**Background**

Warehouses with ordinary pallet racking want pallets moved and stored without a driver, in existing halls. They need a driverless high-lift pallet stacker that one walking person can also take over by hand. We expect to build 250 a year.

**Goals**

- Carry 1,500 kg, centred 600 mm from the fork face, at every height.
- Enter Euro pallets to EN 13698-1 (1,200 x 800 x 144 mm) from the short side, through two openings 227.5 mm wide and 100 mm high.
- Set pallets on beams up to 3,600 mm high, and on the floor beneath.
- With full load, travel at 1.5 m/s or more and lift at 0.12 m/s or more.
- Handle ten pallets an hour, each with one full lift and 100 m of travel in all, for six hours between battery changes.
- Last 250,000 lifts at full load.
- Find its own way, and stop for people on every side.

**Constraints**

- At most 2,650 mm long and 1,050 mm wide.
- At most 3,000 mm high when lowered, for doorways, and 5,200 mm when raised, for sprinklers.
- At most 1,700 kg with battery, for upper floors.
- It takes the lead battery that customers already hold: 24 V, 375 Ah, 290 kg, in a tray 624 x 284 x 627 mm. The battery is changed from either side of the truck, without a crane.
- Level, dry concrete floors indoors.
- ISO 3691-4 for driverless trucks; stability by tilt test to ISO 22915.
- A middle-priced product: cost matters, but after safety and uptime.
- The maker is a truck builder with its own cutting, welding, machining and paint shops. It can call on foundries, forges, plastics moulders and formers, gear cutters, extruders, electronics assemblers and the usual component trade.

# The design

**Holding 1.5 t without a counterweight**

I first ask what balances the load. A counterbalanced truck within 2,650 mm has about 1,500 mm behind the fork face, and its front axle sits some 250 mm in, under the mast. The load's moment is 1,500 kg x 0.85 m = 1,275 kg·m. With the truck's centre of mass 0.6 m beyond the axle, it needs 2,125 kg just to balance. The limit is 1,700 kg, so wheels must stand under the load.

Arms beside the pallet would make 800 + 2 x (120 + 30) = 1,100 mm, over the 1,050 allowed. The arms therefore go into the pallet openings, under the forks. Each fork is an inverted channel, 185 wide and 60 deep, that drops over an arm 120 wide. Lowered, its top is at 95 mm, under an opening of 100. Those 5 mm are tight on a worn pallet; the buyer still has to tell me how much height his worn ones leave.

The load wheels' pivots sit 580 mm out from the fork face, under the forks, and the drive wheel 820 behind it. The load puts 1,500 x 1,420/1,400 = 1,521 kg on the load axle. With roughly 500 kg of truck that is 20 kN, or 5 kN on each of four 85 mm wheels in tandem rockers.

Each arm is a 120 x 65 bar in S355. At the start of its doubler it carries 10 kN x 665 mm / 84,500 mm³ = 79 MPa. Stiffness matters more than strength: 1 mm of sag at the wheels leans the raised forks by 3 mm. A 45 mm doubler, running from just behind the fork face to the front bulkhead, brings each arm to roughly 3 kN/mm. The sag is then about 3 mm, and the lean about 9 mm at full height. Only 21 mm remains under the arms and 19 under their rockers, which suits level floors and nothing rougher.

**Forks thin enough for the pallet**

Each fork brings 7.36 kN x 0.6 m = 4.4 kNm to its root. The folded 6.35 mm channel alone has a section modulus of about 12,100 mm³ at its lower edge. That gives 364 MPa, above yield. Two ribs of 20 x 53 raise it to about 38,600 mm³ and the stress falls to 114 MPa. A rebate in each rib clears the channel's bend, and the inner one also holds the tip sensor's cable. Behind the 25 mm carriage plate a shank stands in line with each rib, and a heel bar bridges the notch that clears the arm.

Locally, I estimate 150 MPa at the fork root and up to 180 in the plate. This is the spot I trust least.

**Four metres from a 2.65 m mast**

To lift a pallet off a 3,600 mm beam, the fork tops need about 3,750 mm. A single fixed mast would stand over 4 m high and miss the doorway. Three stages would add rails and chains that the 3,000 mm limit doesn't ask for. I take two stages: the rams push the inner mast up 2,000 mm, and two leaf chains over its pulleys move the carriage twice as far. Each chain pulls 8.2 kN against a strength of 44 kN.

The rams lift the inner mast (about 245 kg) and feel load and carriage (about 163 kg) twice: (2 x 1,663 + 245) x 9.81 = 35.0 kN. Two 42 mm plungers at 140 bar give 38.8 kN, and 42.9 at the 155 bar relief. That leaves a tenth for friction. At 70 mm/s they take 11.6 l/min, or 2.7 kW of oil power at 140 bar, from a bought 3 kW power pack. That asks 90 % of the pump; at 85 % the forks still rise at 0.13 m/s.

One central ram would be simpler. But for the same force its rod would be 59 mm thick, stand 117 mm from the navigation scanner's axis and hide about 29° straight over the forks. Two rams behind the rails keep the middle free. A guide on the top tie holds each barrel's upper end. The free rod of 2,300 mm then buckles at about 60 kN, against 21.5 at relief. Unguided, the 4,500 mm column would buckle at 16 to 23 kN, about its own load.

The rails are rolled channel, sawn and drilled in jigs. Carriage rollers 425 mm apart carry up to about 13.5 kN each. The mast's own rollers keep 500 mm of overlap at full lift. Picked shims take up what welding does to the frames.

**One wheel that drives and steers**

Two fixed driven wheels could also steer, but they need two motors, gearboxes and brakes. I use one 230 mm wheel that steers ±90°, with a sprung caster beside it so that a bump doesn't unload the drive.

Rolling resistance at 2 % of 3,030 kg is 0.6 kN. The 2.8 kW motor gives 10.3 Nm; through 62/18 x 37/7 = 18.2:1 that is about 175 Nm, or 1.5 kN at the tyre. The rest accelerates the truck at 0.3 m/s². The 20 Nm brake gives 3.2 kN and stops it from 1.7 m/s in about 1.4 m. The tyre, with about 5.5 kN on it, needs a grip of 0.58 for that. Forks first, braking unloads it and it may slip, so the stopping distance has to be tested.

Turning this wheel at standstill takes about 5.5 kN x 0.7 x 25 mm = 96 Nm. The steering motor gives 150 Nm through 210:1.

The motor stands upright on the steering axis and turns with the gearbox. The ring gear is also the gearbox lid and the motor's lower shield. At 250 a year I have the two gear housings sand cast, with 2° of draft, and machine only the faces, bores and screw holes. The bevel set, active motor parts and slewing bearing are bought.

The deck above holds the slewing bearing, the steering pinion and the angle sensor's pinion at fixed centres. Welded in, it would warp. So its register and both bores are milled in one set-up, and three M16 screws hold it on spherical seats under welded lugs. The wheel's load presses it up against them.

**Battery, eyes and hands**

The battery rolls out to either side on three rollers, through a window 298 mm wide. At each end a stop 340 mm tall, locked by three M10 screws, stands 0.5 mm off the tray. Two keeper bars sit 4 mm above it.

Per pallet, travel takes 59 s at 142 A and the lift 30 s at 167 A, together 3.7 Ah. Ten pallets and 5 Ah for the electronics make 42 Ah an hour. Of 375 Ah I use 300, which lasts about 7 h.

A front scanner looks through a slot in the nose, and two more hang at the sides. The navigation scanner looks through the mast at 2,400 mm. Above about 1.1 m of lift an inner tie crosses its view, so the truck travels with forks low. Once they are more than 300 mm up, the safety controller, which reads the height encoder, holds it to 0.3 m/s, also under hand control: the arms' sag leaves at most 5 % of sideways tilt, and with that a full load at the top goes over at 1.7 m/s in any curve under 1.7²/(0.05 x 9.81) = 5.9 m. At 0.3 m/s, with 1.4 m between load axle and drive wheel, even the tightest curve takes no more than 0.3²/(1.4 x 9.81) = 0.7 %.

The tiller steers by sensor, and a gas spring returns it to its upright braking zone. Its wires pass through the hollow spindle. The fork sensors' cable runs beside a chain in its own pulley groove. Steel pipes feed the rams through hose-burst valves. Force sensors on the chain anchors stop lowering if a chain goes slack.

The large ABS covers are thermoformed, which needs only cheap forms. The top cover, tiller head, shroud and thumb wheels need inner bosses and seats, so I accept five injection tools at this volume.

**Building and reaching it**

The chassis is welded and coated, then gets its wheels, deck and controllers. The drive unit comes in from below. Pump, nested mast, tiller bearing and portal follow, then the control box, the tiller itself, nose and hood, and the battery last. Four screws free the nose to reach the drive wheel and oil plugs. Shims at nose, portal and pins cost fitting time, but then those joints don't depend on a welded width.

**Check against the brief**

- 1,500 kg at 600 mm, at every height: missed as drawn. Strength and lifting force hold in the static sums above, but at full height the truck lacks the support casters that it needs for the tilt test.
- Euro pallet: met for a sound pallet, with 5 mm to spare; forks 570 mm across and 95 high.
- 3,600 mm beams and the floor: met for reach; fork tops go from 95 to 4,095 mm.
- Speeds: met by calculation; 1.7 m/s with the forks low, and 0.13 to 0.14 m/s with the pump's losses.
- Six hours: met on paper, about 7.
- 250,000 full lifts: missed at the upper stress. At 150 to 180 MPa, weld class FAT 100 gives 590,000 down to 340,000 lifts; a dynamic factor of 1.2 cuts the lower figure to about 200,000. The carriage plate must be thicker, to bring its stress well below 180 x (200/250)^(1/3) = 167 MPa; how thick has to be worked out and then tested, and the rams feel its weight twice.
- Finding its way, stopping for people, ISO 3691-4: to be tested, with scanner fields set on the truck. Forks first, a low pallet hides people behind it from the side scanners, whose windows end 288 mm up. It must therefore travel with the forks raised by just under 300 mm, its underside then at about 295; for picking up and setting down below that, the fields and speed have yet to be worked out.
- Hand control: missed as drawn. The tiller has the controls, but right down its belly switch ends 695 + 215 x sin 62° + 281 x sin 92° = 1,166 mm behind the fork face, and the bumper at 1,225. The bumper would meet a walker's feet first, so the tiller must become longer.
- Length and width: met; 2,378 mm over screw heads, and 910 mm, or up to 1,050 with the support casters.
- Height: met without a load; 2,650 mm lowered, 4,650 raised. A load standing 1,200 mm above the forks would reach 4,095 + 1,200 = 5,295 at full lift, over the 5,200 allowed, but only 4,950 with the forks at the 3,750 that the top beam needs. The controller must end the lift to suit the load's height.
- Mass: open until the first truck is weighed. I plan on 1,400 kg, but the pieces add up to about 1,530. That leaves 170 for the support casters, the thicker carriage plate and the longer tiller.
- Battery and its change from either side: met, with a roller table 102 mm high. Each change costs seven screws on that side, four in the door and three in the stop.
- Level, dry floors: met, with 19 mm under the rockers, the lowest point.
- Tilt test: missed as drawn. With the raised load's centre at 4.7 m, the joint centre of mass is near 3 m. Half the 385 mm track over that is about 6 %, before arms and tyres give. At the point of tipping one arm carries all 20 kN and sags 6.7 mm, which over 385 mm takes 1.7 % and leaves under 5. A support caster must hang on each side of the mast, under a shortened side column, just clear of a level floor and as far out as 1,050 mm allows; its load and the tilt it gains have to be worked out, and it may cost the drive wheel some grip. The model below has neither these casters nor the thicker carriage plate nor the longer tiller, and I don't release it until it has all three.
- Price: not costed; parts, tools and hours have to be priced for 250 a year before release.

design.py (build123d, millimetres) builds the pieces and their assembly, and ends with product, the parts list, where each made piece names the folder of its shop programs. Its other words: bodies: what moves as one, the first standing still; joins: how the copies of a body hold; joints: a tree, each at 0 in the pose drawn; stops: copies that meet at the end of a range; couples: gears, screws, belts and cables; rolls: how it runs on the floor; springs: their two ends; cables: drawn only; order: each copy with the way it comes from, and how far; show: about six seconds of the product at work; along: threaded on before the wire is fixed; carries: the load of its use; yearly: how many are made in a year; spec: the ratings, loads, sizes and flows of such a product; drives: what moves each axis; tools: tool points with their payload. Part 1 of 5:

FILE: design.py
"""Driverless high-lift pallet stacker, 1,500 kg. x runs from the fork face to the drive end."""
import contextlib
import functools
import math

from build123d import *


YEARLY = 250
T2, T3, T5, T6, T8, T10, T13, T16, T19, T25 = 1.9, 3.04, 4.76, 6.35, 7.94, 9.53, 12.7, 15.88, 19.05, 25.4  # stock sheet and plate

# Chassis
HALF, CLEARANCE, BODY_TOP = 400, 30, 821
INSIDE = HALF - T10
BAY_REAR, BAY_FRONT = 310, 610
BAY_X, REAR_WALL, WALL = (BAY_REAR + BAY_FRONT) / 2, BAY_REAR - T13, BAY_FRONT + T13
SKIRT_X, BUMPER_X, BUMPER_TOP, NOSE_X, NOSE_TOP = 860, 1225, 115, 1200, 285
SCAN_Z, SCAN_SLOT, BAFFLE_X = 165, 40, 1030
BUMPER_PLAN = [(SKIRT_X, -HALF), (BUMPER_X, -HALF, 300)]
NOSE_PLAN = [(SKIRT_X, -HALF), (NOSE_X, -376, 270)]
ARM_Y, ARM_W, ARM_FOOT, ARM_TOP, ARM_END = 192.5, 120, 21, 86, -475  # the arms fill the lowered forks
DOUBLER_W, DOUBLER_X = 45, 85
FLOOR_TOP, FOOT_TOP = ARM_TOP + T13, ARM_TOP + T19
NOSE_SCREWS = [(SKIRT_X - 22, z) for z in (150, 255)]
FRAME_SHIM, AXLE_SHIM = T3, T2  # room on each side of what is bolted between welded faces; shims of a chosen thickness fill it
PIN_SLACK, SHIM_PACK = 1, 0.9  # room on both faces of each welded cheek of a pin, and the shim rings in it
NOSE_LUG_Y = INSIDE - FRAME_SHIM
LOAD_X, LOAD_D, LOAD_W, TANDEM, ROCKER_W, ROCKER_STOP = -580, 85, 80, 108, 101, 27
CASTER_X, CASTER_Y, CASTER_D, CASTER_TRAIL, CASTER_TOP = 808, -288, 140, 25, 185
CASTER_BOLTS = [(x, y) for x in (-52.5, 52.5) for y in (-40, 40)]  # caster plate's holes, 105 x 80 apart
CASTER_SPRING_Z, CASTER_TRAVEL = (-20, -6), 4
DECK_Z, REGISTER, RIB_Y, SHELF_Z = 337, 3, -40, 750
DECK_TOP = DECK_Z + T19
DECK_GAP, DECK_SEAT_H, DECK_LUG_W, DECK_LUG_REACH = 6, 9, 40, 26
DECK_LUG_Z = DECK_TOP + DECK_SEAT_H
BATTERY = (284, 624, 627)
BATTERY_Z, GUIDE_T, GUIDE_L, GUIDE_RAMP = FLOOR_TOP + 3, 6, 750, 60
BED_Y, BED_D, BED_L = (-283, 0, 283), 50, 250  # the battery's rollers
BED_Z = BATTERY_Z - BED_D / 2
HOSE_Y, HOSE_Z, HOSE_DROP_Y, DUCT_Y, DUCT_Z, TRUNK_Y, POWER_Y = -68, 55, -100, 355, 770, -372, -140  # ways through the bulkheads
PLUG_Z = DUCT_Z + 10
WINDOW_W, WINDOW_TOP = 298, 750
DOOR_SCREW_X, DOOR_SCREW_Z = (-115, 115), (140, 741)
STOP_Y, STOP_H, HOLD_DOWN_Z = BATTERY[1] / 2 + 0.5, 340, BATTERY_Z + BATTERY[2] + 4
STOP_SCREWS = [(x, round((STOP_Y + INSIDE) / 2)) for x in (-80, 0, 80)]

# Mast and forks; heights are those of the lowered mast
LIFT, STROKE = 250, 2000
RAIL_X, RAIL_D, RAIL_W, RAIL_WALL = 148, 111, 52, 16
RAIL_BACK = RAIL_X + RAIL_D / 2
OUTER_Y, INNER_Y, OUTER_TOP, INNER_FOOT, FOOT_MITRE = 354, 298, 2545, 40, 50
ROLLER_D, ROLLER_L, ROLLER_PLAY, SHIM, SPIGOT_D, SHOULDER_D = 77.7, 39.7, 0.55, 0.91, 25, 60
FOOT_ROLLER_Z, TOP_ROLLER_Z, CARRIAGE_ROLLER_Z, STRIP_X = 90, 2590, (130, 555), 168  # 13.5 kN a roller at most, 690 MPa on its track
TOP_ROLLER_X = STRIP_X - 0.15 - ROLLER_D / 2
PAD_Y, PAD_Z = 318, OUTER_TOP - 50
INNER_TIE_Z = (100, 1000, 1750)  # under the navigation scanner's plane up to 1 m of lift
MID_TIE_Z, TOP_TIE_Z, TIE_SCREW_Y = 770, 2180, (-331, -309, 309, 331)
FOOT_BOLT_X, FOOT_BOLT_Y = 275, (-20, 20)
RAM_X, RAM_Y, ROD_D, ROD_L, RAM_BORE, RAM_D, RAM_BASE_H, PORT_Z, PISTON_L = 243, 265, 42, 2355, 48, 56, 46, 32, 100
BARREL_L, PORT_X = STROKE + PISTON_L - 15, RAM_D / 2 - 2.6
BLEED_AT = (35, 0, 26)  # on the ram's head, just under the gland
INNER_TOP = FOOT_TOP + RAM_BASE_H + 6 + PISTON_L + ROD_L
GUIDE_SCREWS = [(0, y) for y in (-44, 44)]
CHAIN_Y, CHAIN_FRONT, CHAIN_REAR, PULLEY_Z, ANCHOR_Z, ANCHOR_SET, CHAIN_SENSOR_H = 140, 124, 240, 2520, 230, 25, 12
PULLEY_X, PULLEY_GAP = (CHAIN_FRONT + CHAIN_REAR) / 2, 51.5
CHAIN_SENSOR_SCREWS = [(-19, -19), (19, 19)]
SENSOR_CABLE_Y, MAST_CABLE_Y, ENCODER_CABLE_Y = -CHAIN_Y + 17, -100, -72
PALLET_Z, TIP_CABLE = 100, (115, 78)  # the switch meets the pallet's centre block
FORK_L, FORK_W, FORK_H, FORK_TOP = 1150, 185, 60, 95  # for the Euro pallet EN 13698-1
FORK_BEND, TIP_L, TIP_H, TIP_TAPER, TIP_GAP = 21, 150, 45, 19, 16
FORK_RIB_W, FORK_RIB_H, FORK_RIB_L, SPLICE_LAP = 20, 53, 800, 90
REBATE_W, REBATE_H, REBATE_R = 14, 15, 3.05  # in the fork ribs
FORK_RIB_Y = FORK_W / 2 - T6 - FORK_RIB_W / 2
SHANK_X, HEEL_Z, HEEL_H, NOTCH_R = T25 + 60, ARM_TOP + 3, 25, 8
CARRIAGE_W, CARRIAGE_TOP = 780, 440
CHEEK_Y = INNER_Y - RAIL_WALL - 40

# Drive unit, about its steering axis
DRIVE_X, DRIVE_Y, WHEEL_D, WHEEL_W = 820, 210, 230, 75
AXLE_Z = WHEEL_D / 2
SPUR_M, PINION_TEETH, SPUR_TEETH, BEVEL_RATIO, STEER_M, RING_TEETH = 2, 18, 62, 37 / 7, 3, 108
LAY_Y, STEER_CENTRES = -SPUR_M * (PINION_TEETH + SPUR_TEETH) / 2, STEER_M * (PINION_TEETH + RING_TEETH) / 2
HOUSING_FACE, CASE_Z, RING_Z, RING_TOP, MOTOR_Z, MOTOR_L, SHIELD_H, BRAKE_H = -125, 236, 288, 308, 312, 200, 46, 55
SLEW_D, DECK_HOLE, PILOT_D, PILOT_CUT = 280, 226, 62, 56
DECK_CLAMPS = [(-165, 110), (-165, -50)]  # holes that hold the deck on the mill
DECK_MOUNTS = [(WALL + DECK_LUG_REACH - DRIVE_X, 0), (110, RIB_Y + DECK_LUG_REACH - DRIVE_Y), (88, 136)]  # at the bulkhead, the rib and the gusset
COVER_BORE, COVER_PILOT, COVER_SEAL_Z, SEAL_BORE, HOUSING_L, PINION_SEAT = 146, 9, 4.85, 55, 115, 47
LEAD_IN, COVER_LEAD, SEAL_LEAD, SEAT_LEAD = 30, 2, 1.5, 1  # the angle of the bevel housing's lead-ins, and their lengths
WHEEL_SPLINE = {"module": 1, "count": 33, "angle": 25, "shift": -0.1}
SPUR_SPLINE = (16, 20, 4)  # ISO 14 6 x 16 x 20
SPLINE_D, SPLINE_BORE, SPLINE_END, SPLINE_RELIEF = 34.75, 31, -84, 12
STATOR_L, STATOR_SCREW_Z, SLEEVE_WALL, TOP_BEARING_Z, STUD_Z, STUD_ANGLES = 120, 153, 2.5, 534, 12, (-20, 0, 20)
CASE_DOWELS = [(-56, 0), (56, 0)]
OIL_LEVEL, BREATHER_AT = (0, LAY_Y - 77.5, 30), (0, 65, 42)  # on the spur case's wall
DRAFT, CORE_PRINT = 2, 30
STEER_ANGLE, SENSOR_ANGLE = 270, 230
NECK_BOLTS = [(x, LAY_Y + y) for x in (-37, 37) for y in (-22, 20)]
CASE_BOLTS = [(s * x, y) for s in (-1, 1) for x, y in ((48, 27), (77, -80), (62, -126))]

# Covers
HOOD_X, HOOD_Y, HOOD_FRONT, HOOD_TAPER, HOOD_R, HOOD_WALL, HOOD_FOOT = 640, 393, 1018, 3, 140, 4, 290
HOOD_SCREW_X, HOOD_SCREW_Z = 75, (420, 740)
SEAM_Z, SEAM_SLOPE, TOP_X, TOP_Z, TOP_SLOPE = 824, 22, 620, 874, 7
COVER_SCREWS = [(x, y) for y in (-88, 88) for x in (100, 175)]
LID_REAR, LID_FRONT, LID_TOP, HINGE_X, HINGE_Y, HINGE_Z, LID_SWING = 322, 622, 878, 330, 230, 868, 88
HANDLE_X, HANDLE_Y, HANDLE_W, HANDLE_L = LID_FRONT - 45, -260, 40, 110

# Tiller
TILLER_X, TILLER_Z, TILLER_LEAN, TILLER_SWING, TILLER_L, HEAD_BEND, TURRET_Z = 695, 1040, 12, 50, 215, 30, 912
SPINDLE_Z, FOOT_Z, TILLER_GAP = SHELF_Z + T10, 918, 42
SPRING_EYES = ((9, -31), (14, 140))  # in the arm's frame
SWIVEL_BEARING_Z, LEVER_Z, KEY_Z, NECK_SCREWS = (8, 62), 82, 23, (-20, 20)
HEAD_SCREWS = [(-24, 62), (48, 88), (-24, 150)]
THUMB_Y, THUMB_Z, THUMB_W = 56, 198, 30
GRIP_X, GRIP_Y, GRIP_Z, GRIP_D, GRIP_LEG = 31, 58, (18, 128), 25, 85  # at full lock they pass under the console with a finger's room
KEYPAD_X, KEYPAD_Z, ZONE_SWITCH = -61, 110, (-5, 20.2, 37)

# Portal
POST_X, POST_D, POST_W, POST_TOP = 286, 60, 40, 1910
POST_Y, POST_REAR, POST_FRONT = OUTER_Y + T8 + FRAME_SHIM + POST_W / 2, POST_X - POST_D / 2, POST_X + POST_D / 2
PORTAL_HALF = 403
LUG_Z, LUG_SCREW_X, LUG_PITCH = (1191, 1810), 272, 48
OPTION_X, OPTION_Z = 280, 1312  # a screw closes each post's thread for an accessory holder
COLUMN_X, COLUMN_FRONT, COLUMN_Y, COLUMN_FOOT, COLUMN_KNEE, COLUMN_TOP = 133, 264, 430, 40, 1712, 1920
COLUMN_SCREW_X, COLUMN_SCREW_Z = 102, (150, 700, 1250, 1800)
SIDE_SCANNER_Y, SIDE_SCANNER_Z = 380, 341
BOX_HALF, BOX_FRONT, BOX_FOOT, BOX_SEAM, BOX_TOP, PANEL_X = 398, 460, 1360, 1456, 1720, 548
BOX_WALL, SKIN, RIM_GAP = POST_FRONT + T3, 3.2, 0.5  # the formed covers' wall, and the gap at their rims
BOX_SCREW_Y, BOX_SCREW_Z, GUARD_SCREW_Z = 376, (1400, 1680), (930, 1120, 1310)
SPACERS = [(y, z) for z in (1415, 1660) for y in (-170, 170)]
BUTTON_X, BUTTON_Z = 382, 1525
SADDLE_X = 346
SADDLE_SCREWS = [(SADDLE_X, 1386), (SADDLE_X, 1685), (396, 1408)]
KEY_SWITCH_Z = 1450
BOX_INLETS = [(-325, 1450), (325, 1450), (MAST_CABLE_Y, 1500)]
BOARD_Y, BOARD_Z, BOARD_W, BOARD_H = 80, 1440, 80, 80
BOARD_PLUGS = {"J1": (16, 29), "J2": (-12, -28), "J3": (-24, 30), "J4": (-3, 30)}
BOX_OUTLET = (385, 112)
BOARD_HOLES = [(x, y) for x in (-35, 35) for y in (-35, 35)]
ROOF_FRONT, BROW_X, BROW_FOOT, BROW_TOP, BROW_LEAN, BROW_SCREW = 420, 564, 1724, 1912, 14, (200, 1800)
BROW_PLAN = [(ROOF_FRONT, -396), (BROW_X, -285, 40)]
POLE_X, POLE_L = 360, 340  # the scanner looks through the mast between top tie and pulleys

# Bought electrics: y and z on their wall, width, height, depth, terminals
DRIVE_UNITS = {"Traction inverter": (240, 735, 180, 160, 55, 8), "Steering controller": (60, 600, 110, 130, 45, 5), "Pump controller": (-120, 630, 120, 140, 55, 6),
               "Main contactor": (10, 465, 60, 90, 55, 3), "Main contactor 2": (150, 465, 60, 90, 55, 3), "Main fuse": (-120, 508, 60, 90, 30, 3),
               "Steering fuse": (80, 495, 44, 70, 25, 2), "Safety module": (265, 575, 150, 130, 45, 9)}
BOX_UNITS = {"Safety controller": (-262, 1630, 140, 130, 90, 8), "Navigation computer": (-40, 1620, 200, 150, 70, 6), "Radio": (112, 1630, 60, 110, 40, 1), "Converter": (270, 1630, 120, 110, 45, 3)}
PUMP_X, PUMP_Y, PUMP_Z = 700, -260, 480

UP, DOWN, FORE, AFT, FAR, NEAR = (0, 0, 1), (0, 0, -1), (1, 0, 0), (-1, 0, 0), (0, 1, 0), (0, -1, 0)
SIDES = (-1, 1)
BASE = (Align.CENTER, Align.CENTER, Align.MIN)
PITCH = {3: 0.5, 4: 0.7, 5: 0.8, 6: 1, 8: 1.25, 10: 1.5, 12: 1.75, 16: 2}
S235, S355, C45, CRMO, CASE_STEEL, ALUMINIUM = "mild steel S235", "structural steel S355", "steel C45", "alloy steel 42CrMo4", "case-hardening steel 16MnCr5", "aluminium 6061-T6"
YELLOW, GREY, BLACK = "#f0a81c paint", "#292b2f paint", "#18191b paint"
YELLOW_PLASTIC, DARK_PLASTIC, RED_PLASTIC = "#f0a81c plastic", "#1f2023 plastic", "#cf2a27 plastic"


# ---------------------------------------------------------------- features

PIECES, MAKERS, FEATURES, IN_WORK = {}, {}, {}, []


def piece(name, **facts):
    """Enters a piece in the parts list, and keeps the table of its holes and threads."""
    PIECES[name] = {**facts, "threads": []}

    def enter(build):
        @functools.cache
        @functools.wraps(build)
        def built():
            FEATURES[name] = {"holes": [], "threads": PIECES[name]["threads"]}
            IN_WORK.append(FEATURES[name])
            part = build()
            IN_WORK.pop().setdefault("blank", part)
            return part
        built.piece, MAKERS[name] = name, built
        return built
    return enter


def made(name, material, finish):
    return piece(name, folder=name.lower().replace(" ", "_"), material=material, finish=finish)


def bought(name, sold_as, finish="steel", **facts):
    return piece(name, bought=sold_as, finish=finish, **facts)


def tan(degrees):
    return math.tan(math.radians(degrees))


def polar(r, degrees):
    return r * math.cos(math.radians(degrees)), r * math.sin(math.radians(degrees))


def circle_of(r, count, first=0):
    return [polar(r, first + 360 * k / count) for k in range(count)]


def facing(point, way):
    """The place at a point whose z points along way."""
    return Plane(origin=point, z_dir=way).location


def outline(corners):
    """A sketch through corners (u, v) or (u, v, radius)."""
    with BuildSketch(mode=Mode.PRIVATE) as s:
        with BuildLine():
            Polyline(*[c[:2] for c in corners], close=True)
        make_face()
        for c in corners:
            if len(c) > 2 and c[2] > 0:
                fillet(s.vertices().sort_by_distance((*c[:2], 0))[0], c[2])
    return s.sketch


def both_sides(half):
    """A path and its mirror image about v = 0."""
    return [*half, *[(c[0], -c[1], *c[2:]) for c in reversed(half)]]


def inset(path, by):
    """The open path that runs at a distance to the left of this one."""
    ways = [(Vector(b[:2]) - Vector(a[:2])).normalized() for a, b in zip(path, path[1:])]
    out = []
    for c, a, b in zip(path, [ways[0], *ways], [*ways, ways[-1]]):
        at = Vector(c[:2]) + Vector(-a.Y - b.Y, a.X + b.X) * (by / (1 + a.dot(b)))
        out.append((at.X, at.Y, *[r - by * math.copysign(1, a.cross(b).Z) for r in c[2:]]))
    return out


def folded(path, t):
    """The section of a sheet that lies to the left of a path."""
    return outline([*path, *reversed(inset(path, t))])


def rectangle(u0, u1, v0, v1, r=0):
    return outline([(u0, v0, r), (u1, v0, r), (u1, v1, r), (u0, v1, r)])


def discs(spots, d):
    with BuildSketch(mode=Mode.PRIVATE) as s:
        with Locations(*spots):
            Circle(d / 2)
    return s.sketch


def hexagon(across):
    return outline(circle_of(across / math.sqrt(3), 6))


def along_z(sketch, z0, z1, mode=Mode.ADD):
    """Extrudes a sketch of (x, y)."""
    extrude(Plane.XY.offset(z0) * sketch, z1 - z0, dir=UP, mode=mode)


def along_y(sketch, y0, y1, mode=Mode.ADD):
    """Extrudes a sketch of (x, z)."""
    extrude(Plane.XZ.offset(-y0) * sketch, y1 - y0, dir=FAR, mode=mode)


def along_x(sketch, x0, x1, mode=Mode.ADD):
    """Extrudes a sketch of (y, z)."""
    extrude(Plane.YZ.offset(x0) * sketch, x1 - x0, dir=FORE, mode=mode)


def turned(profile, mode=Mode.ADD):
    """Revolves corners (diameter, z) about z."""
    IN_WORK[-1].setdefault("profile", profile)
    revolve(Plane.XZ * outline([(c[0] / 2, *c[1:]) for c in profile]), Axis.Z, mode=mode)


def ring(bore, d, z0, z1, edge=0):
    turned([(bore, z0), (d - 2 * edge, z0), (d, z0 + edge), (d, z1 - edge), (d - 2 * edge, z1), (bore, z1)] if edge else [(bore, z0), (d, z0), (d, z1), (bore, z1)])


def cones(spots, way, d, length, mode=Mode.ADD):
    """Bosses, wells and pins of a moulding: d across at the spots, and wider by their draft along way."""
    add([facing(at, way) * Solid.make_cone(d / 2, d / 2 + length * tan(1), length) for at in spots], mode=mode)


def thread(d, start, way, length, male=False, pitch=None):
    IN_WORK[-1]["threads"].append({"male": male, "d": d, "pitch": pitch or PITCH[d], "from": list(Vector(start)), "to": list(Vector(start) + Vector(way) * length)})


def drill(p, spots, way, d, depth, **words):
    """Drilled holes; the words are tap, tap_depth, pitch, ream and countersink."""
    IN_WORK[-1].setdefault("blank", p.part)
    wide = words.get("tap", words.get("ream", d))
    deep = words.get("tap_depth", depth)
    sink = words.get("countersink", wide)
    point = d / 2 / tan(59)
    corners = [(0, 0), (sink / 2, 0), (wide / 2, (sink - wide) / 2), (wide / 2, deep), (d / 2, deep), (d / 2, depth), (0, depth + point)]
    tool = Solid.revolve((Plane.XZ * outline(list(dict.fromkeys(corners)))).face(), 360, Axis.Z)
    add([facing(at, way) * tool for at in spots], mode=Mode.SUBTRACT)
    for at in spots:
        IN_WORK[-1]["holes"].append({"at": list(Vector(at)), "along": list(Vector(way)), "d": d, "depth": depth, **words})
        if "tap" in words:
            thread(wide, at, way, deep, pitch=words.get("pitch"))


def tap(p, spots, way, d, length, blind=False, pitch=None):
    lead = pitch or PITCH[d]
    drill(p, spots, way, round(d - lead + 0.01, 1), length + (3 * lead if blind else 0), tap=d, tap_depth=length, pitch=lead)


def ream(p, spots, way, d, depth, **words):
    drill(p, spots, way, round(d - 0.2, 1) if d < 13 else round(d) - 0.5, depth, ream=d, **words)


def teeth(module, count, backlash, angle=20, shift=0):
    """The outline of an involute gear or spline, with a tooth on +x."""
    pitch_r = module * count / 2
    middle = pitch_r + shift * module
    base, tip, root = pitch_r * math.cos(math.radians(angle)), middle + module, middle - 1.25 * module
    involute = lambda r: math.sqrt(max(r * r / base ** 2 - 1, 0)) - math.acos(min(base / r, 1))
    half = lambda r: math.degrees((module * (math.pi / 2 + 2 * shift * tan(angle)) - backlash) / (2 * pitch_r) + involute(pitch_r) - involute(r))
    radii = (max(base, root), middle, tip)
    with BuildSketch(mode=Mode.PRIVATE) as s:
        with BuildLine():
            with BuildLine(mode=Mode.PRIVATE) as tooth:
                for side in SIDES:
                    ThreePointArc(*[polar(r, side * half(r)) for r in radii])
                    if base > root:
                        Line(polar(root, side * half(base)), polar(base, side * half(base)))
                CenterArc((0, 0), tip, -half(tip), 2 * half(tip))
                CenterArc((0, 0), root, half(root), 360 / count - 2 * half(root))
            add([Rot(0, 0, 360 * k / count) * edge for k in range(count) for edge in tooth.edges()])
        make_face()
    return s.sketch


def hob(module, count, z0, z1, backlash, angle=20, shift=0):
    IN_WORK[-1]["gear"] = {"module": module, "teeth": count, "from": z0, "to": z1, "backlash": backlash, "pressure_angle": angle, "shift": shift}
    along_z(discs([(0, 0)], module * (count + 4)) - teeth(module, count, backlash, angle, shift), z0, z1, Mode.SUBTRACT)


def straight_spline(minor, major, width):
    """The section of an ISO 14 spline with six teeth, one on +x."""
    with BuildSketch(mode=Mode.PRIVATE) as s:
        with PolarLocations(0, 3, angular_range=180):
            Rectangle(major + 2, width)
        Circle(major / 2, mode=Mode.INTERSECT)
        Circle(minor / 2)
        fillet(s.vertices().sort_by_distance((0, 0, 0))[-12:], 0.5)
    return s.sketch


def lead_in(mouth, way, d, length):
    """The cone that leads a seal or a bearing into a bore."""
    add(facing(mouth, way) * Solid.make_cone(d / 2 + length * tan(LEAD_IN), d / 2, length), mode=Mode.SUBTRACT)


def slotted_shim(half_width, screw_d, t, rows=(0,)):
    """Slides in over the started screws; its slots are open toward -x."""
    r = screw_d / 2 + 0.3
    with BuildPart() as p:
        along_y(rectangle(-half_width, half_width, min(rows) - half_width, max(rows) + half_width, 2), -t / 2, t / 2)
        for z in rows:
            along_y(rectangle(-half_width, 0, z - r, z + r) + discs([(0, z)], 2 * r), -t, t, Mode.SUBTRACT)
    return p.part


def keyway(w, to, z0, z1):
    """A DIN 6885 keyway in a hub, on +x."""
    IN_WORK[-1]["keyway"] = {"from": z0, "to": z1, "section": {"type": "keyway", "w": w, "to": to}}
    along_z(rectangle(0, to, -w / 2, w / 2), z0, z1, Mode.SUBTRACT)


def key_shape(w, length, z):
    with BuildSketch(mode=Mode.PRIVATE) as s:
        with Locations((0, z)):
            SlotOverall(length, w, rotation=90)
    return s.sketch


def keyseat(w, length, z, floor):
    """A DIN 6885 A seat in a shaft, on +x."""
    IN_WORK[-1].setdefault("keyseats", []).append((w, length, z, floor))
    along_x(key_shape(w, length, z), floor, floor + w, Mode.SUBTRACT)


STEER_AT, SENSOR_AT = polar(STEER_CENTRES, STEER_ANGLE), polar(STEER_CENTRES, SENSOR_ANGLE)
SLEW_INNER_BOLTS, SLEW_OUTER_BOLTS = circle_of(96, 6, 0), circle_of(129, 8, 22.5)
STEER_BOLTS, SENSOR_BOLTS = circle_of(57, 4, 45), circle_of(42, 2, 140)
WHEEL_BOLTS, COVER_BOLTS, RETAINER_BOLTS, TIE_RODS, BRAKE_BOLTS = circle_of(37, 5), circle_of(80.5, 6), circle_of(38, 3, 90), circle_of(78, 4, 45), circle_of(56, 3)
HOOD_SIDE = [Pos(HOOD_X, s * HOOD_Y, 0) * Rot(0, 0, -s * HOOD_TAPER) for s in SIDES]
HOOD_TOP = Pos(TOP_X, 0, TOP_Z) * Rot(0, TOP_SLOPE, 0)


def spot(place, *point):
    return (place * Pos(*point)).position


def heading(place, way):
    return spot(place, *way) - place.position


def unit_screws(units):
    return [(y, z + s * (h / 2 - 7)) for y, z, w, h, *_ in units.values() for s in SIDES]


# ---------------------------------------------------------------- chassis

@made("Side plate", S355, GREY)
def make_side_plate():
    with BuildPart() as p:
        along_y(outline([(POST_REAR, CLEARANCE), (SKIRT_X, CLEARANCE), (SKIRT_X, 298), (689, 326, 55), (647, BODY_TOP, 28), (POST_REAR, BODY_TOP)]), -T10 / 2, T10 / 2)
        along_y(rectangle(BAY_X - WINDOW_W / 2, BAY_X + WINDOW_W / 2, FLOOR_TOP, WINDOW_TOP, 2), -T10, T10, Mode.SUBTRACT)
        along_y(discs([(CASTER_X - CASTER_TRAIL, CASTER_D / 2)], 30), -T10, T10, Mode.SUBTRACT)  # reaches the caster's axle
        along_y(discs(NOSE_SCREWS, 11), -T10, T10, Mode.SUBTRACT)
    return p.part


def arm_notches(z, top, gap, inward=0, radius=0):
    """The lower edge of a cross plate that straddles both support arms."""
    w = ARM_W / 2 + gap
    return [(s * ARM_Y + y - s * inward * (s * y < 0), h, r) for s in SIDES for y, h, r in ((-w, z, 0), (-w, top, radius), (w, top, radius), (w, z, 0))]


@made("Rear bulkhead", S355, GREY)
def make_rear_bulkhead():
    with BuildPart() as p:
        along_x(outline([(-INSIDE, CLEARANCE), *arm_notches(CLEARANCE, ARM_TOP + 0.2, 0.2, DOUBLER_W + 1), (INSIDE, CLEARANCE), (INSIDE, BODY_TOP), (345, BODY_TOP), (345, LID_TOP, 20), (-345, LID_TOP, 20), (-345, BODY_TOP), (-INSIDE, BODY_TOP)]), 0, T13)
        drill(p, [(0, HOSE_Y, HOSE_Z), (0, TRUNK_Y, DUCT_Z), (0, -TRUNK_Y, DUCT_Z)], FORE, 25, T13)
        drill(p, [(0, y, MID_TIE_Z + T19 / 2) for y in TIE_SCREW_Y], FORE, 11, T13)
        drill(p, [(0, y, BED_Z) for y in BED_Y], FORE, 8.4, T13)
        tap(p, [(T13, s * HINGE_Y + y, HINGE_Z - 30) for s in SIDES for y in (-18, 18)], AFT, 5, T13)
    return p.part


@made("Front bulkhead", S355, GREY)
def make_front_bulkhead():
    with BuildPart() as p:
        along_x(rectangle(-INSIDE, INSIDE, CLEARANCE, BODY_TOP - 4), 0, T13)
        along_x(discs([(POWER_Y, PLUG_Z)], 40), 0, T13, Mode.SUBTRACT)
        drill(p, [(0, HOSE_Y, HOSE_Z), (0, -DUCT_Y, DUCT_Z), (0, DUCT_Y, DUCT_Z)], FORE, 25, T13)
        drill(p, [(0, PUMP_Y + y, PUMP_Z) for y in (-41, 41)], FORE, 11, T13, countersink=22.4)
        drill(p, [(0, y, BED_Z) for y in BED_Y], FORE, 8.4, T13)
        tap(p, [(T13, y, z) for y, z in unit_screws(DRIVE_UNITS)], AFT, 5, T13)
        tap(p, [(0, 0, PLUG_Z + z) for z in (-25, 25)], FORE, 5, 7, blind=True)
    return p.part


@made("Battery floor", S355, GREY)
def make_battery_floor():
    with BuildPart() as p:
        Box(BAY_FRONT - BAY_REAR, 2 * INSIDE, T13, align=BASE)
        for y in BED_Y:
            along_z(rectangle(-BED_L / 2 - 5, BED_L / 2 + 5, y - BED_D / 2 - 1, y + BED_D / 2 + 1, 4), 0, T13, Mode.SUBTRACT)
        tap(p, [(x, s * y, T13) for s in SIDES for x, y in STOP_SCREWS], DOWN, 10, T13)
    return p.part


BED_ROLLER = "steel conveyor roller 50 x 250 on ball bearings, 300 kg, axle tapped M8"


@bought("Bed axle", BED_ROLLER, "zinc steel", grams=380)
def make_bed_axle():
    end, tube = (BAY_FRONT - BAY_REAR) / 2 - AXLE_SHIM, BED_L / 2 + 0.05
    with BuildPart() as p:
        turned(both_sides([(0, -end), (14, -end), (15, 0.5 - end), (15, -tube - 3), (18, -tube - 3), (18, -tube), (15, -tube)]))
        for s in SIDES:
            tap(p, [(0, 0, s * end)], (0, 0, -s), 8, 16, blind=True)
    return p.part


@bought("Bed roller", BED_ROLLER, "zinc steel", grams=1000)
def make_bed_roller():
    with BuildPart() as p:
        ring(15.1, BED_D, -BED_L / 2, BED_L / 2, 1.5)
    return p.part


@made("Axle shim", S235, "zinc steel")
def make_axle_shim():  # 0 to 4 thick, as the bulkheads stand
    return slotted_shim(9, 8, AXLE_SHIM)


@made("Support arm", S355, GREY)
def make_support_arm():  # with its doubler 3.4 kN/mm at the wheels, which keeps the raised load upright
    with BuildPart() as p:
        along_x(rectangle(-ARM_W / 2, ARM_W / 2, ARM_FOOT, ARM_TOP), ARM_END, BAY_FRONT)
        tap(p, [(FOOT_BOLT_X, y, ARM_TOP) for y in FOOT_BOLT_Y], DOWN, 12, 22, blind=True)
    return p.part


@made("Arm doubler", S355, GREY)
def make_arm_doubler():  # widens the arm where it bends most, and runs out in a mitre
    w, h = DOUBLER_W / 2, (ARM_TOP - ARM_FOOT) / 2
    with BuildPart() as p:
        along_z(outline([(DOUBLER_X, -w), (BAY_FRONT, -w), (BAY_FRONT, w), (DOUBLER_X + DOUBLER_W, w)]), -h, h)
    return p.part


@made("Arm cheek", S355, GREY)
def make_arm_cheek():  # about the rocker's pivot; butt welded right through, over the arm's whole height
    end, foot, top = ARM_END - LOAD_X, ARM_FOOT - LOAD_D / 2, ARM_TOP - LOAD_D / 2
    with BuildPart() as p:
        along_y(outline([(-100, 0, 8), (-25, foot, 30), (end, foot), (end, top), (-40, top, 30), (-100, 18, 8)]), -T10 / 2, T10 / 2)
        ream(p, [(0, -T10 / 2, 0)], FAR, 20, T10)
        ream(p, [(0, -T10 / 2, ROCKER_STOP)], FAR, 7.98, T10)
    return p.part


@made("Bumper", S235, GREY)
def make_bumper():
    x, y, r = BUMPER_PLAN[1]
    with BuildPart() as p:
        along_z(folded(both_sides(BUMPER_PLAN), T10), CLEARANCE, BUMPER_TOP)
        for s in SIDES:
            centre = Pos(x - r, s * (-y - r))
            along_z(centre * outline([(0, 0), polar(2 * r, s * 50), polar(2 * r, s * 62)]), 72, 94, Mode.SUBTRACT)  # lashing slot
            for angle in range(38, 90, 8):  # vents
                extrude(centre * Rot(0, 0, s * angle) * (Plane.YZ.offset(r - 20) * discs([(0, 48)], 12)), 30, mode=Mode.SUBTRACT)
        along_x(discs([(s * 35, SCAN_Z - 78) for s in SIDES], 8), x - T10, x, Mode.SUBTRACT)  # room to level the scanner
    return p.part


@made("Bumper ledge", S235, GREY)
def make_bumper_ledge():
    inner = inset(both_sides(NOSE_PLAN), 12)
    with BuildPart() as p:
        along_z(outline([*both_sides(BUMPER_PLAN), (SKIRT_X, HALF - 12), inner[2], inner[1], (SKIRT_X, 12 - HALF)]), 0, T5)
    return p.part


@made("Nose band", S235, GREY)
def make_nose_band():
    path = both_sides([(SKIRT_X + 0.4, -HALF), NOSE_PLAN[1]])
    with BuildPart() as p:
        along_z(folded(path, T5), BUMPER_TOP + T5, NOSE_TOP)
        along_z(outline(both_sides([(930, -124), (1130, -470), (1300, -470)])), SCAN_Z - SCAN_SLOT / 2, SCAN_Z + SCAN_SLOT / 2, Mode.SUBTRACT)
        along_x(rectangle(-135, 135, BUMPER_TOP, SCAN_Z), 1100, NOSE_X, Mode.SUBTRACT)  # to wipe the scanner's window
    return p.part


def hood_plan(x):
    """The near half of the hood's plan, from x forward."""
    return [(x, -HOOD_Y + (x - HOOD_X) * tan(HOOD_TAPER)), (HOOD_FRONT, -HOOD_Y + (HOOD_FRONT - HOOD_X) * tan(HOOD_TAPER), HOOD_R)]


@made("Nose lid", S235, GREY)
def make_nose_lid():
    with BuildPart() as p:
        along_z(outline([*both_sides(NOSE_PLAN), *both_sides([(SKIRT_X, 374), (990, 366, 115)])]), 0, T3)
    return p.part


@made("Nose baffle", S235, GREY)
def make_nose_baffle():  # shuts the scanner's slot off from the drive wheel
    with BuildPart() as p:
        along_x(rectangle(-368, 368, BUMPER_TOP + T5, NOSE_TOP), 0, T3)
    return p.part


@made("Nose lug", S235, GREY)
def make_nose_lug():  # the nose comes off by these, and lays the drive wheel and the oil plugs open
    (x0, y0), (x1, y1, r) = inset(both_sides(NOSE_PLAN), T5)[:2]
    flank = math.atan2(y1 - y0, x1 - x0)
    centre_y = y1 + r * math.tan(math.pi / 4 - flank / 2)
    rear, front, foot = SKIRT_X - 42, x1 - r + math.sqrt(r * r - (NOSE_LUG_Y + centre_y) ** 2), BUMPER_TOP + T5  # its front edge meets the band's curve
    with BuildPart() as p:
        along_y(outline([(rear, foot, 10), (front, foot), (front, NOSE_TOP), (rear, NOSE_TOP, 10)]), -T10 / 2, T10 / 2)
        along_y(rectangle(rear - 20, SKIRT_X + 14, CASTER_TOP - 8, CASTER_TOP + 25, 8), -T10, T10, Mode.SUBTRACT)  # clears the caster's deck
        tap(p, [(x, -T10 / 2, z) for x, z in NOSE_SCREWS], FAR, 10, T10)
    return p.part


@made("Nose shim", S235, "zinc steel")
def make_nose_shim():  # 0 to 6 thick, as side plates and lugs stand
    return slotted_shim(17, 10, FRAME_SHIM)


@made("Centre rib", S355, GREY)
def make_centre_rib():
    with BuildPart() as p:
        along_y(outline([(0, CLEARANCE), (200, CLEARANCE, 20), (352, 170, 20), (352, DECK_LUG_Z + T25 + 10, 10), (0, 440)]), -T10, 0)
    return p.part


@made("Drive deck", S355, GREY)
def make_drive_deck():  # about the steering axis; never welded, and bolted at three points, so that its register and two bores stay true
    rear, near = WALL + DECK_GAP - DRIVE_X, RIB_Y + DECK_GAP - DRIVE_Y
    with BuildPart() as p:
        along_z(outline([(rear, near, 15), (155, near, 15), (155, 60, 40), (101, 158, 22), (rear, 158, 15)]), 0, T19)
        along_z(discs([(0, 0)], DECK_HOLE) + discs([STEER_AT, SENSOR_AT], PILOT_CUT), 0, T19, Mode.SUBTRACT)
        drill(p, [(x, y, T19) for x, y in SLEW_OUTER_BOLTS + DECK_CLAMPS], DOWN, 9, T19)
        drill(p, [(x, y, T19) for x, y in DECK_MOUNTS], DOWN, 17.5, T19)
        tap(p, [(STEER_AT[0] + x, STEER_AT[1] + y, T19) for x, y in STEER_BOLTS], DOWN, 8, T19)
        tap(p, [(SENSOR_AT[0] + x, SENSOR_AT[1] + y, T19) for x, y in SENSOR_BOLTS], DOWN, 5, T19)
        turned([(0, 0), (SLEW_D + 1.1, 0), (SLEW_D + 0.1, 0.5), (SLEW_D + 0.1, REGISTER), (0, REGISTER)], Mode.SUBTRACT)
        along_z(discs([STEER_AT, SENSOR_AT], PILOT_D), 0, T19, Mode.SUBTRACT)
    return p.part


@made("Deck gusset", S355, GREY)
def make_deck_gusset():  # reaches out over the deck's far lug
    x = DRIVE_X + DECK_MOUNTS[2][0] - WALL
    with BuildPart() as p:
        along_y(outline([(0, 0), (x - DECK_LUG_REACH, 0), (x - DECK_LUG_REACH, T25), (x + 10, T25), (x + 10, 55, 8), (20, 280, 8), (0, 280)]), 0, T10)
    return p.part


@made("Deck lug", S355, GREY)
def make_deck_lug():  # about its screw; the wheel's load presses the deck up against it
    w = DECK_LUG_W / 2
    with BuildPart() as p:
        along_z(rectangle(-DECK_LUG_REACH, 0, -w, w) + discs([(0, 0)], DECK_LUG_W), 0, T25)
        tap(p, [(0, 0, 0)], UP, 16, T25)
    return p.part


@bought("Deck seat", "spherical washer and conical seat DIN 6319 C 17 and D 19", "blackened steel", grams=32)
def make_deck_seat():  # takes up the lean of a welded lug; the pair is drawn as one ring
    return plain_ring(17, 30, DECK_SEAT_H, 0.5)


@made("Caster deck", S355, GREY)
def make_caster_deck():  # about the caster's axis
    with BuildPart() as p:
        along_z(outline([(x - CASTER_X, y - CASTER_Y) for x, y in ((WALL, -INSIDE), (SKIRT_X - 5, -INSIDE), (890, -355), (890, RIB_Y - T10), (WALL, RIB_Y - T10))]), 0, T13)
        drill(p, [(PUMP_X - CASTER_X, HOSE_DROP_Y - CASTER_Y, T13)], DOWN, 25, T13)
        tap(p, [(x, y, 0) for x, y in CASTER_BOLTS], UP, 10, T13)
    return p.part


@made("Caster shim", S235, "zinc steel")
def make_caster_shim():  # its thickness is chosen so that the truck stands level
    with BuildPart() as p:
        along_z(rectangle(-68, 68, -55, 55, 12) - discs(CASTER_BOLTS, 11), 0, T2)
    return p.part


@made("Tiller shelf", S355, GREY)
def make_tiller_shelf():  # about the spindle
    with BuildPart() as p:
        along_z(outline([(WALL - TILLER_X, -65), (62, -65, 30), (62, 65, 30), (WALL - TILLER_X, 65)]), 0, T10)
        along_z(discs([(0, 0)], 36), 0, T10, Mode.SUBTRACT)
        drill(p, [(x, y, T10) for x, y in circle_of(45, 4, 45)], DOWN, 9, T10)
        tap(p, [(0, y, 0) for y in (-36, 36)], UP, 5, T10)
    return p.part


@made("Hood lug", S235, GREY)
def make_hood_lug():  # about its screw
    rear = WALL - HOOD_X - HOOD_SCREW_X + 0.5
    with BuildPart() as p:
        along_y(outline([(rear, -15), (16, -15, 8), (16, 15, 8), (rear, 15)]), -T6 / 2, T6 / 2)
        tap(p, [(0, -T6 / 2, 0)], FAR, 6, T6)
    return p.part


@made("Cover bracket", S235, GREY)
def make_cover_bracket():
    tip = spot(HOOD_TOP, 200, 0, -HOOD_WALL)
    with BuildPart() as p:
        along_y(folded([(tip.X, tip.Z), (WALL, tip.Z + (tip.X - WALL) * tan(TOP_SLOPE), 2 * T5 + 1), (WALL, 780)], T5), -15, 15)
        tap(p, [spot(HOOD_TOP, x, 0, -HOOD_WALL) for x, y in COVER_SCREWS[:2]], heading(HOOD_TOP, DOWN), 5, T5)
    return p.part


@made("Battery guide", S235, GREY)
def make_battery_guide():  # its ramps lead the battery in from either side
    t, run = GUIDE_T / 2, GUIDE_T / 2 * tan(GUIDE_RAMP)
    with BuildPart() as p:
        along_z(outline(both_sides([(-t, -GUIDE_L / 2 - run), (t, run - GUIDE_L / 2)])), 0, 30)
    return p.part


@made("Door bar", S235, GREY)
def make_door_bar():
    z = DOOR_SCREW_Z[1]
    with BuildPart() as p:
        along_x(rectangle(0, 12, z - 8, z + 32), -135, 135)
        tap(p, [(x, 0, z) for x in DOOR_SCREW_X], FAR, 6, 12)
    return p.part


@made("Battery stop", S235, GREY)
def make_battery_stop():  # its tall leg holds the battery up to above its centre of mass, and its short leg takes the door's lower screws
    r = 2 * T6 + 2
    with BuildPart() as p:
        along_x(folded([(STOP_Y, STOP_H), (STOP_Y, 0, r), (INSIDE, 0, r), (INSIDE, 52)], T6), -135, 135)
        along_z(discs(STOP_SCREWS, 11), 0, T6, Mode.SUBTRACT)  # round holes: the screws lock it in shear
        along_y(rectangle(-50, 50, STOP_H - 70, STOP_H - 40, 14), STOP_Y, STOP_Y + T6, Mode.SUBTRACT)  # hand hole
        tap(p, [(x, INSIDE, DOOR_SCREW_Z[0] - FLOOR_TOP) for x in DOOR_SCREW_X], NEAR, 6, T6)
    return p.part


@made("Battery keeper", S235, GREY)
def make_battery_keeper():  # the battery rolls in under it, and can neither hop nor tip
    with BuildPart() as p:
        Box(BAY_FRONT - BAY_REAR, 20, 20, align=BASE)
    return p.part


@made("Battery door", S235, YELLOW)
def make_battery_door():
    w, h = WINDOW_W / 2 - 1.5, WINDOW_TOP - FLOOR_TOP - 1.5
    with BuildPart() as p:
        along_y(rectangle(-w, w, 1.5, h, 3), -T3, 0)
        for s in SIDES:
            along_y(rectangle(s * 68 - 16, s * 68 + 16, 595, h + 20, 8), -T3, 0, Mode.SUBTRACT)  # vents
        along_y(rectangle(-96, 96, 312, 321, 4) + discs([(0, 285), (0, 591)], 26), -T3, 0, Mode.SUBTRACT)  # slot and finger holes
        along_y(rectangle(-90, -84, 388, 436, 2.5), -T3, 0, Mode.SUBTRACT)  # sight slot
        along_y(discs([(x, z - FLOOR_TOP) for x in DOOR_SCREW_X for z in DOOR_SCREW_Z], 7.5), -T3, 0, Mode.SUBTRACT)
    return p.part


@made("Scanner bracket", S235, GREY)
def make_scanner_bracket():  # about the scanner's foot
    with BuildPart() as p:
        along_y(folded([(-55, -T6), (85, -T6, 2 * T6 + 2), (85, 60)], T6), -55, 55)
        along_z(discs([(0, -35), (0, 35)], 5.5), -T6, 0, Mode.SUBTRACT)
        tap(p, [(85, y, 38) for y in (-35, 35)], AFT, 6, T6)
    return p.part


# ---------------------------------------------------------------- load wheels and caster

@made("Rocker plate", S355, "zinc steel")
def make_rocker_plate():
    with BuildPart() as p:
        with BuildSketch():
            SlotCenterToCenter(TANDEM, 46)
        extrude(amount=T8 / 2, both=True)
        along_z(outline([(-28, -20), (-16, -34, 4), (16, -34, 4), (28, -20)]), -T8 / 2, T8 / 2)
        along_z(rectangle(-6, 6, -40, 6 - ROCKER_STOP, 2), -T8, T8, Mode.SUBTRACT)  # takes the stop pin
        ream(p, [(s * TANDEM / 2, 0, T8 / 2) for s in SIDES], DOWN, 16, T8)
        ream(p, [(0, 0, T8 / 2)], DOWN, 23, T8)
    return p.part


@made("Load axle", C45, "steel")
def make_load_axle():
    with BuildPart() as p:
        turned(both_sides([(0, -49.4), (15, -49.4), (16.04, -48.4), (16.04, -41.5), (19.2, -41.5), (20.01, -41.1)]))
    return p.part


def half_grip(gap, t):
    """From the middle between two welded cheeks to the pin's head, and to its circlip."""
    return gap / 2 + t + PIN_SLACK


def headed_pin(d, gap, t, groove):
    """The head lies under z = 0; a DIN 471 ring sits beyond the grip."""
    grip = 2 * half_grip(gap, t)
    with BuildPart() as p:
        shank, end = d - 0.05, grip + (1.3 if d > 17 else 1.1)
        turned([(0, -3), (d + 5, -3), (d + 6, -2.5), (d + 6, 0), (shank, 0), (shank, grip), (groove, grip), (groove, end), (shank, end), (shank, end + 1.7), (d - 1, end + 2.2), (0, end + 2.2)])
    return p.part


@made("Rocker pin", CRMO, "steel")
def make_rocker_pin():
    return headed_pin(20, ROCKER_W, T10, 19)


@bought("Load wheel", "load wheel 85 x 80, polyurethane on a steel core with seats 47", "#b8722c plastic", material=S355, grams=1300)
def make_load_wheel():  # steel core and cast tread as one solid
    with BuildPart() as p:
        turned(both_sides([(40, -26), (46.98, -26), (46.98, 0.5 - LOAD_W / 2), (48, -LOAD_W / 2), (LOAD_D, -LOAD_W / 2, 4)]))
    return p.part


CASTER = "heavy sprung swivel castor 140 x 54, polyurethane, 700 kg, disc springs preloaded to 4000 N, 300 N/mm"


@bought("Caster plate", CASTER, "zinc steel", grams=1400)
def make_caster_plate():
    low, high = CASTER_SPRING_Z
    with BuildPart() as p:
        along_z(rectangle(-68, 68, -55, 55, 12) - discs(CASTER_BOLTS, 11), -12, 0)
        ring(0, 90, low + CASTER_TRAVEL, -12)
        along_z(discs([(0, 0)], 73), low, high, Mode.SUBTRACT)
        turned([(0, -38), (50, -38), (50, -34), (36, -34), (36, high), (0, high)])  # king pin
    return p.part


@bought("Caster spring", CASTER, "blackened steel", material="spring steel", grams=180)
def make_caster_spring():  # gives on a bump, so that the drive wheel keeps its load; four discs EN 16983 C 71, 18.4 high when free, drawn as a tube
    return plain_ring(36.4, 71, CASTER_SPRING_Z[1] - CASTER_SPRING_Z[0])


@bought("Caster race", CASTER, "zinc steel", grams=250)
def make_caster_race():
    top = CASTER_SPRING_Z[0]
    with BuildPart() as p:
        turned([(36.1, -34), (52, -34), (52, -31), (44, -31), (44, -24), (90, -24), (90, top), (36.1, top)])
    return p.part


@bought("Caster fork", CASTER, "zinc steel", grams=1200)
def make_caster_fork():
    axle = (-CASTER_TRAIL, CASTER_D / 2 - CASTER_TOP)
    with BuildPart() as p:
        ring(44.1, 100, -30.95, -24.05)
        for y in (-35, 27.1):
            along_y(outline([(-35, -27), (axle[0] - 24, axle[1] - 20, 16), (axle[0] + 18, axle[1] - 20, 16), (35, -27)]), y, y + 7.9)
        along_y(discs([axle], 20), -39, 39)
    return p.part


@bought("Caster wheel", CASTER, "#b8722c rubber", grams=2200)
def make_caster_wheel():
    with BuildPart() as p:
        turned(both_sides([(20.1, -27), (50, -27), (56, -12), (100, -12), (106, -27), (CASTER_D, -27, 6)]))
    return p.part


# ---------------------------------------------------------------- mast

def rail(z0, z1):
    """A rolled channel with its back on y = 0, open toward -y."""
    x, w = RAIL_D / 2, RAIL_WALL
    along_z(outline([(-x, 0), (-x, -RAIL_W), (w - x, -RAIL_W), (w - x, -w), (x - w, -w), (x - w, -RAIL_W), (x, -RAIL_W), (x, 0)]), z0, z1)


def outer_rail(side):
    with BuildPart() as p:
        rail(CLEARANCE, OUTER_TOP)
        tap(p, [(side * (COLUMN_SCREW_X - RAIL_X), 0, z) for z in COLUMN_SCREW_Z], NEAR, 6, 13, blind=True)
        tap(p, [(side * RAIL_D / 2, PAD_Y - OUTER_Y, PAD_Z)], (-side, 0, 0), 16, RAIL_WALL)
    return p.part


@made("Near outer rail", S355, BLACK)
def make_near_outer_rail():
    return outer_rail(-1)


@made("Far outer rail", S355, BLACK)
def make_far_outer_rail():
    return outer_rail(1)


@made("Roller plate", S355, BLACK)
def make_roller_plate():  # carries the outer rail's web on up to the top roller
    x = RAIL_D / 2
    with BuildPart() as p:
        along_y(outline([(-x, OUTER_TOP), (x, OUTER_TOP), (15, TOP_ROLLER_Z + 36, 20), (-x, TOP_ROLLER_Z + 36, 20)]), -T16 / 2, T16 / 2)
        ream(p, [(TOP_ROLLER_X - RAIL_X, -T16 / 2, TOP_ROLLER_Z)], FAR, 20, T16)
    return p.part


def inner_rail(side):
    with BuildPart() as p:
        rail(INNER_FOOT, INNER_TOP)
        split(bisect_by=Plane((0, 0, INNER_FOOT), z_dir=(0, tan(FOOT_MITRE), 1)))  # the flanges clear the support arm
        ream(p, [(side * ROLLER_PLAY, -RAIL_WALL, FOOT_ROLLER_Z)], FAR, SPIGOT_D, RAIL_WALL, countersink=33.6)
    return p.part


@made("Near inner rail", S355, BLACK)
def make_near_inner_rail():
    return inner_rail(-1)


@made("Far inner rail", S355, BLACK)
def make_far_inner_rail():
    return inner_rail(1)


@made("Roller track", S355, BLACK)
def make_roller_track():
    with BuildPart() as p:
        along_z(rectangle(0, 16, -17, 17), FOOT_ROLLER_Z + 60, TOP_ROLLER_Z + 20)
    return p.part


def outer_tie():
    along_z(outline(both_sides([(RAIL_BACK + 5, -INNER_Y - 4), (RAIL_BACK, -INNER_Y - 4), (RAIL_BACK, -OUTER_Y + 6), (REAR_WALL, -OUTER_Y + 6, 10)])), 0, T19)


@made("Foot tie", S355, BLACK)
def make_foot_tie():
    with BuildPart() as p:
        outer_tie()
        drill(p, [(RAM_X, s * RAM_Y, T19) for s in SIDES], DOWN, 11, T19)
        drill(p, [(FOOT_BOLT_X, s * ARM_Y + y, T19) for s in SIDES for y in FOOT_BOLT_Y], DOWN, 13.5, T19)
        drill(p, [(RAM_X, HOSE_Y, T19)], DOWN, 25, T19)
        tap(p, [(RAM_X + 28, HOSE_Y + y, T19) for y in (-15, 15)], DOWN, 5, T19)
    return p.part


@made("Middle tie", S355, BLACK)
def make_middle_tie():
    r = RAM_D / 2 + 1
    with BuildPart() as p:
        outer_tie()
        for s in SIDES:
            along_z(rectangle(RAIL_BACK - 30, RAM_X + r, s * RAM_Y - r, s * RAM_Y + r, r - 1), 0, T19, Mode.SUBTRACT)
        tap(p, [(REAR_WALL, y, T19 / 2) for y in TIE_SCREW_Y], AFT, 10, 21, blind=True)
    return p.part

@made("Top tie", S355, BLACK)
def make_top_tie():
    r = RAM_D / 2 + 1
    with BuildPart() as p:
        outer_tie()
        for s in SIDES:
            along_z(rectangle(RAIL_BACK - 30, RAM_X + r, s * RAM_Y - r, s * RAM_Y + r, r - 1), 0, T19, Mode.SUBTRACT)
        drill(p, [(CHAIN_REAR, s * CHAIN_Y, T19) for s in SIDES], DOWN, 16.5, T19, countersink=18)  # the anchors slide in these
        tap(p, [(CHAIN_REAR + x, s * CHAIN_Y + y, 0) for s in SIDES for x, y in CHAIN_SENSOR_SCREWS], UP, 5, 10, blind=True)
        tap(p, [(CHAIN_REAR, y, T19) for y in (MAST_CABLE_Y, ENCODER_CABLE_Y)], DOWN, 16, T19, pitch=1.5)  # cable glands EN 62444
        tap(p, [(RAM_X + x, s * RAM_Y + y, T19) for s in SIDES for x, y in GUIDE_SCREWS], DOWN, 8, T19)
        tap(p, [(RAM_X, y, T19) for y in (-43, 43)], DOWN, 5, T19)
    return p.part


@made("Ram guide", S235, "zinc steel")
def make_ram_guide():  # holds the barrel's upper end, so that the extended ram can't buckle
    with BuildPart() as p:
        along_z(rectangle(-37, 37, -58, 58, 22) - discs([(0, 0)], RAM_D + 1) - discs(GUIDE_SCREWS, 10), 0, T8)
    return p.part


@made("Top tie web", S355, BLACK)
def make_top_tie_web():  # stiffens the tie against the chains' pull
    with BuildPart() as p:
        Box(16, 2 * OUTER_Y - 40, 100, align=BASE)
    return p.part


@made("Portal lug", S355, BLACK)
def make_portal_lug():
    with BuildPart() as p:
        along_y(rectangle(-120, 22, -45, 45, 8), -T8 / 2, T8 / 2)
        tap(p, [(0, -T8 / 2, s * LUG_PITCH / 2) for s in SIDES], FAR, 8, T8)
    return p.part


@made("Inner tie", S355, BLACK)
def make_inner_tie():
    with BuildPart() as p:
        Box(RAIL_WALL, 2 * (INNER_Y - RAIL_W), 100, align=BASE)
    return p.part


@made("Mast head", S355, BLACK)
def make_mast_head():
    with BuildPart() as p:
        along_z(outline(both_sides([(RAIL_BACK - RAIL_D - 8, -INNER_Y, 8), (RAM_X + 35, -INNER_Y, 25)])), 0, T25)
        drill(p, [(RAM_X, s * RAM_Y, T25) for s in SIDES], DOWN, 13.5, T25)
    return p.part


@made("Pulley cheek", S355, BLACK)
def make_pulley_cheek():
    with BuildPart() as p:
        along_y(outline([(-60, INNER_TOP - PULLEY_Z), (-26, -32, 20), (26, -32, 20), (60, INNER_TOP - PULLEY_Z)]), -T10 / 2, T10 / 2)
        ream(p, [(0, -T10 / 2, 0)], FAR, 25, T10)
    return p.part


@made("Chain pulley", C45, "blackened steel")
def make_chain_pulley():  # a tread for the leaf chain between two cable grooves
    with BuildPart() as p:
        turned([(50, -24), *both_sides([(122, -24), (124, -23), (124, -21), (109, -21), (109, -13.5), (124, -13.5), (124, -10.5), (103, -10.5)]), (63, 24), (61.98, 23), (61.98, -17), (50, -17)])
    return p.part


@made("Pulley pin", CRMO, "steel")
def make_pulley_pin():
    return headed_pin(25, PULLEY_GAP, T10, 23.9)


@made("Pulley spacer", S235, "zinc steel")
def make_pulley_spacer():
    with BuildPart() as p:
        ring(25.1, 32, -3.85, 3.85, 0.5)
    return p.part


ROLLER = "combined mast roller bearing 77.7 x 30, with spigot 25, tapped M16"
TOP_ROLLER = "combined mast roller bearing 77.7 x 30, with fitting bore 20, tapped M16"
ROLLER_HUB = [(SHOULDER_D, SHIM), (SHOULDER_D, 5.95), (45, 5.95), (45, 36.05), (49, 36.05), (49, 37.5), (24, 37.5), (20, ROLLER_L), (0, ROLLER_L)]  # z = 0 lies under the shim


def roller_ring():
    with BuildPart() as p:
        ring(45.1, ROLLER_D, 6, 36, 1.5)
    return p.part


@bought("Roller hub", ROLLER, grams=480)
def make_roller_hub():  # the spigot takes the shear; 32 kN of the screw's preload keep the shoulder shut
    with BuildPart() as p:
        turned([(0, 28), (16, 28), (16, -7), (SPIGOT_D - 1, -7), (SPIGOT_D + 0.02, -6.5), (SPIGOT_D + 0.02, SHIM), *ROLLER_HUB])
        thread(16, (0, 0, -7), UP, 35)
    return p.part


@bought("Roller ring", ROLLER, grams=720)
def make_roller_ring():
    return roller_ring()


@bought("Top roller hub", TOP_ROLLER, grams=440)
def make_top_roller_hub():  # goes in between the nested frames, so a fitted screw is its spigot
    with BuildPart() as p:
        turned([(0, 35), (16, 35), (16, 11), (20, 11), (20, 0.2), (SPIGOT_D, 0.2), (SPIGOT_D, SHIM), *ROLLER_HUB])
        thread(16, (0, 0, 11), UP, 24)
    return p.part


@bought("Top roller ring", TOP_ROLLER, grams=720)
def make_top_roller_ring():
    return roller_ring()


@bought("Mast pad", "thrust screw M16 x 40 with a bronze sliding tip", "bronze", grams=55)
def make_mast_pad():  # set behind the track, it keeps the inner mast on the top roller when the truck brakes
    thread(16, (0, 0, 0), DOWN, 40, male=True)
    return screw(16, 40, [(16, 0)], 0, 8)


@made("Roller shim", "steel DC01", "steel")
def make_roller_shim():  # its thickness is chosen to set the side play of the welded frames
    with BuildPart() as p:
        along_z(discs([(0, 0)], SHOULDER_D) - discs([(0, 0)], SPIGOT_D + 0.5), 0, SHIM)
    return p.part


@bought("Cable gland", "cable gland M16 x 1.5 with strain relief", "black plastic", grams=8)
def make_cable_gland():
    with BuildPart() as p:
        turned([(6.4, -12), (16, -12), (16, 0), (18, 0), (18, 20, 4), (6.4, 20)])
        along_z(hexagon(19) - discs([(0, 0)], 6.4), 0, 5)
        thread(16, (0, 0, 0), DOWN, 12, male=True, pitch=1.5)
    return p.part


@bought("Chain anchor", "leaf chain anchor bolt M16 for BL444, with pin", "blackened steel", grams=260)
def make_chain_anchor():
    with BuildPart() as p:
        ring(0, 16, -92, 0, 1)
        along_y(outline([(-12, 0), (12, 0), (12, 50, 10), (-12, 50, 10)]), -11, 11)
        for y in (-7, 1):
            along_y(rectangle(-12, 12, 28, 50), y, y + 6, Mode.SUBTRACT)  # slots for the chain's plates
        along_y(discs([(0, 38)], 6), -13, 13)
        thread(16, (0, 0, 0), DOWN, 92, male=True)
    return p.part


@bought("Chain sensor", "flanged ring force sensor M16, 20 kN, class 0.5, 24 V", grams=110)
def make_chain_sensor():  # bears only the chain's pull, 0.8 kN empty and 8.2 kN laden; under 0.4 kN the lowering stops
    with BuildPart() as p:
        ring(17, 38, -CHAIN_SENSOR_H, 0, 0.5)
        with BuildSketch():
            SlotCenterPoint((0, 0), CHAIN_SENSOR_SCREWS[1], 12)
        extrude(amount=-4)
        along_z(discs([(0, 0)], 17) + discs(CHAIN_SENSOR_SCREWS, 5.5), -4, 0, Mode.SUBTRACT)
    return p.part
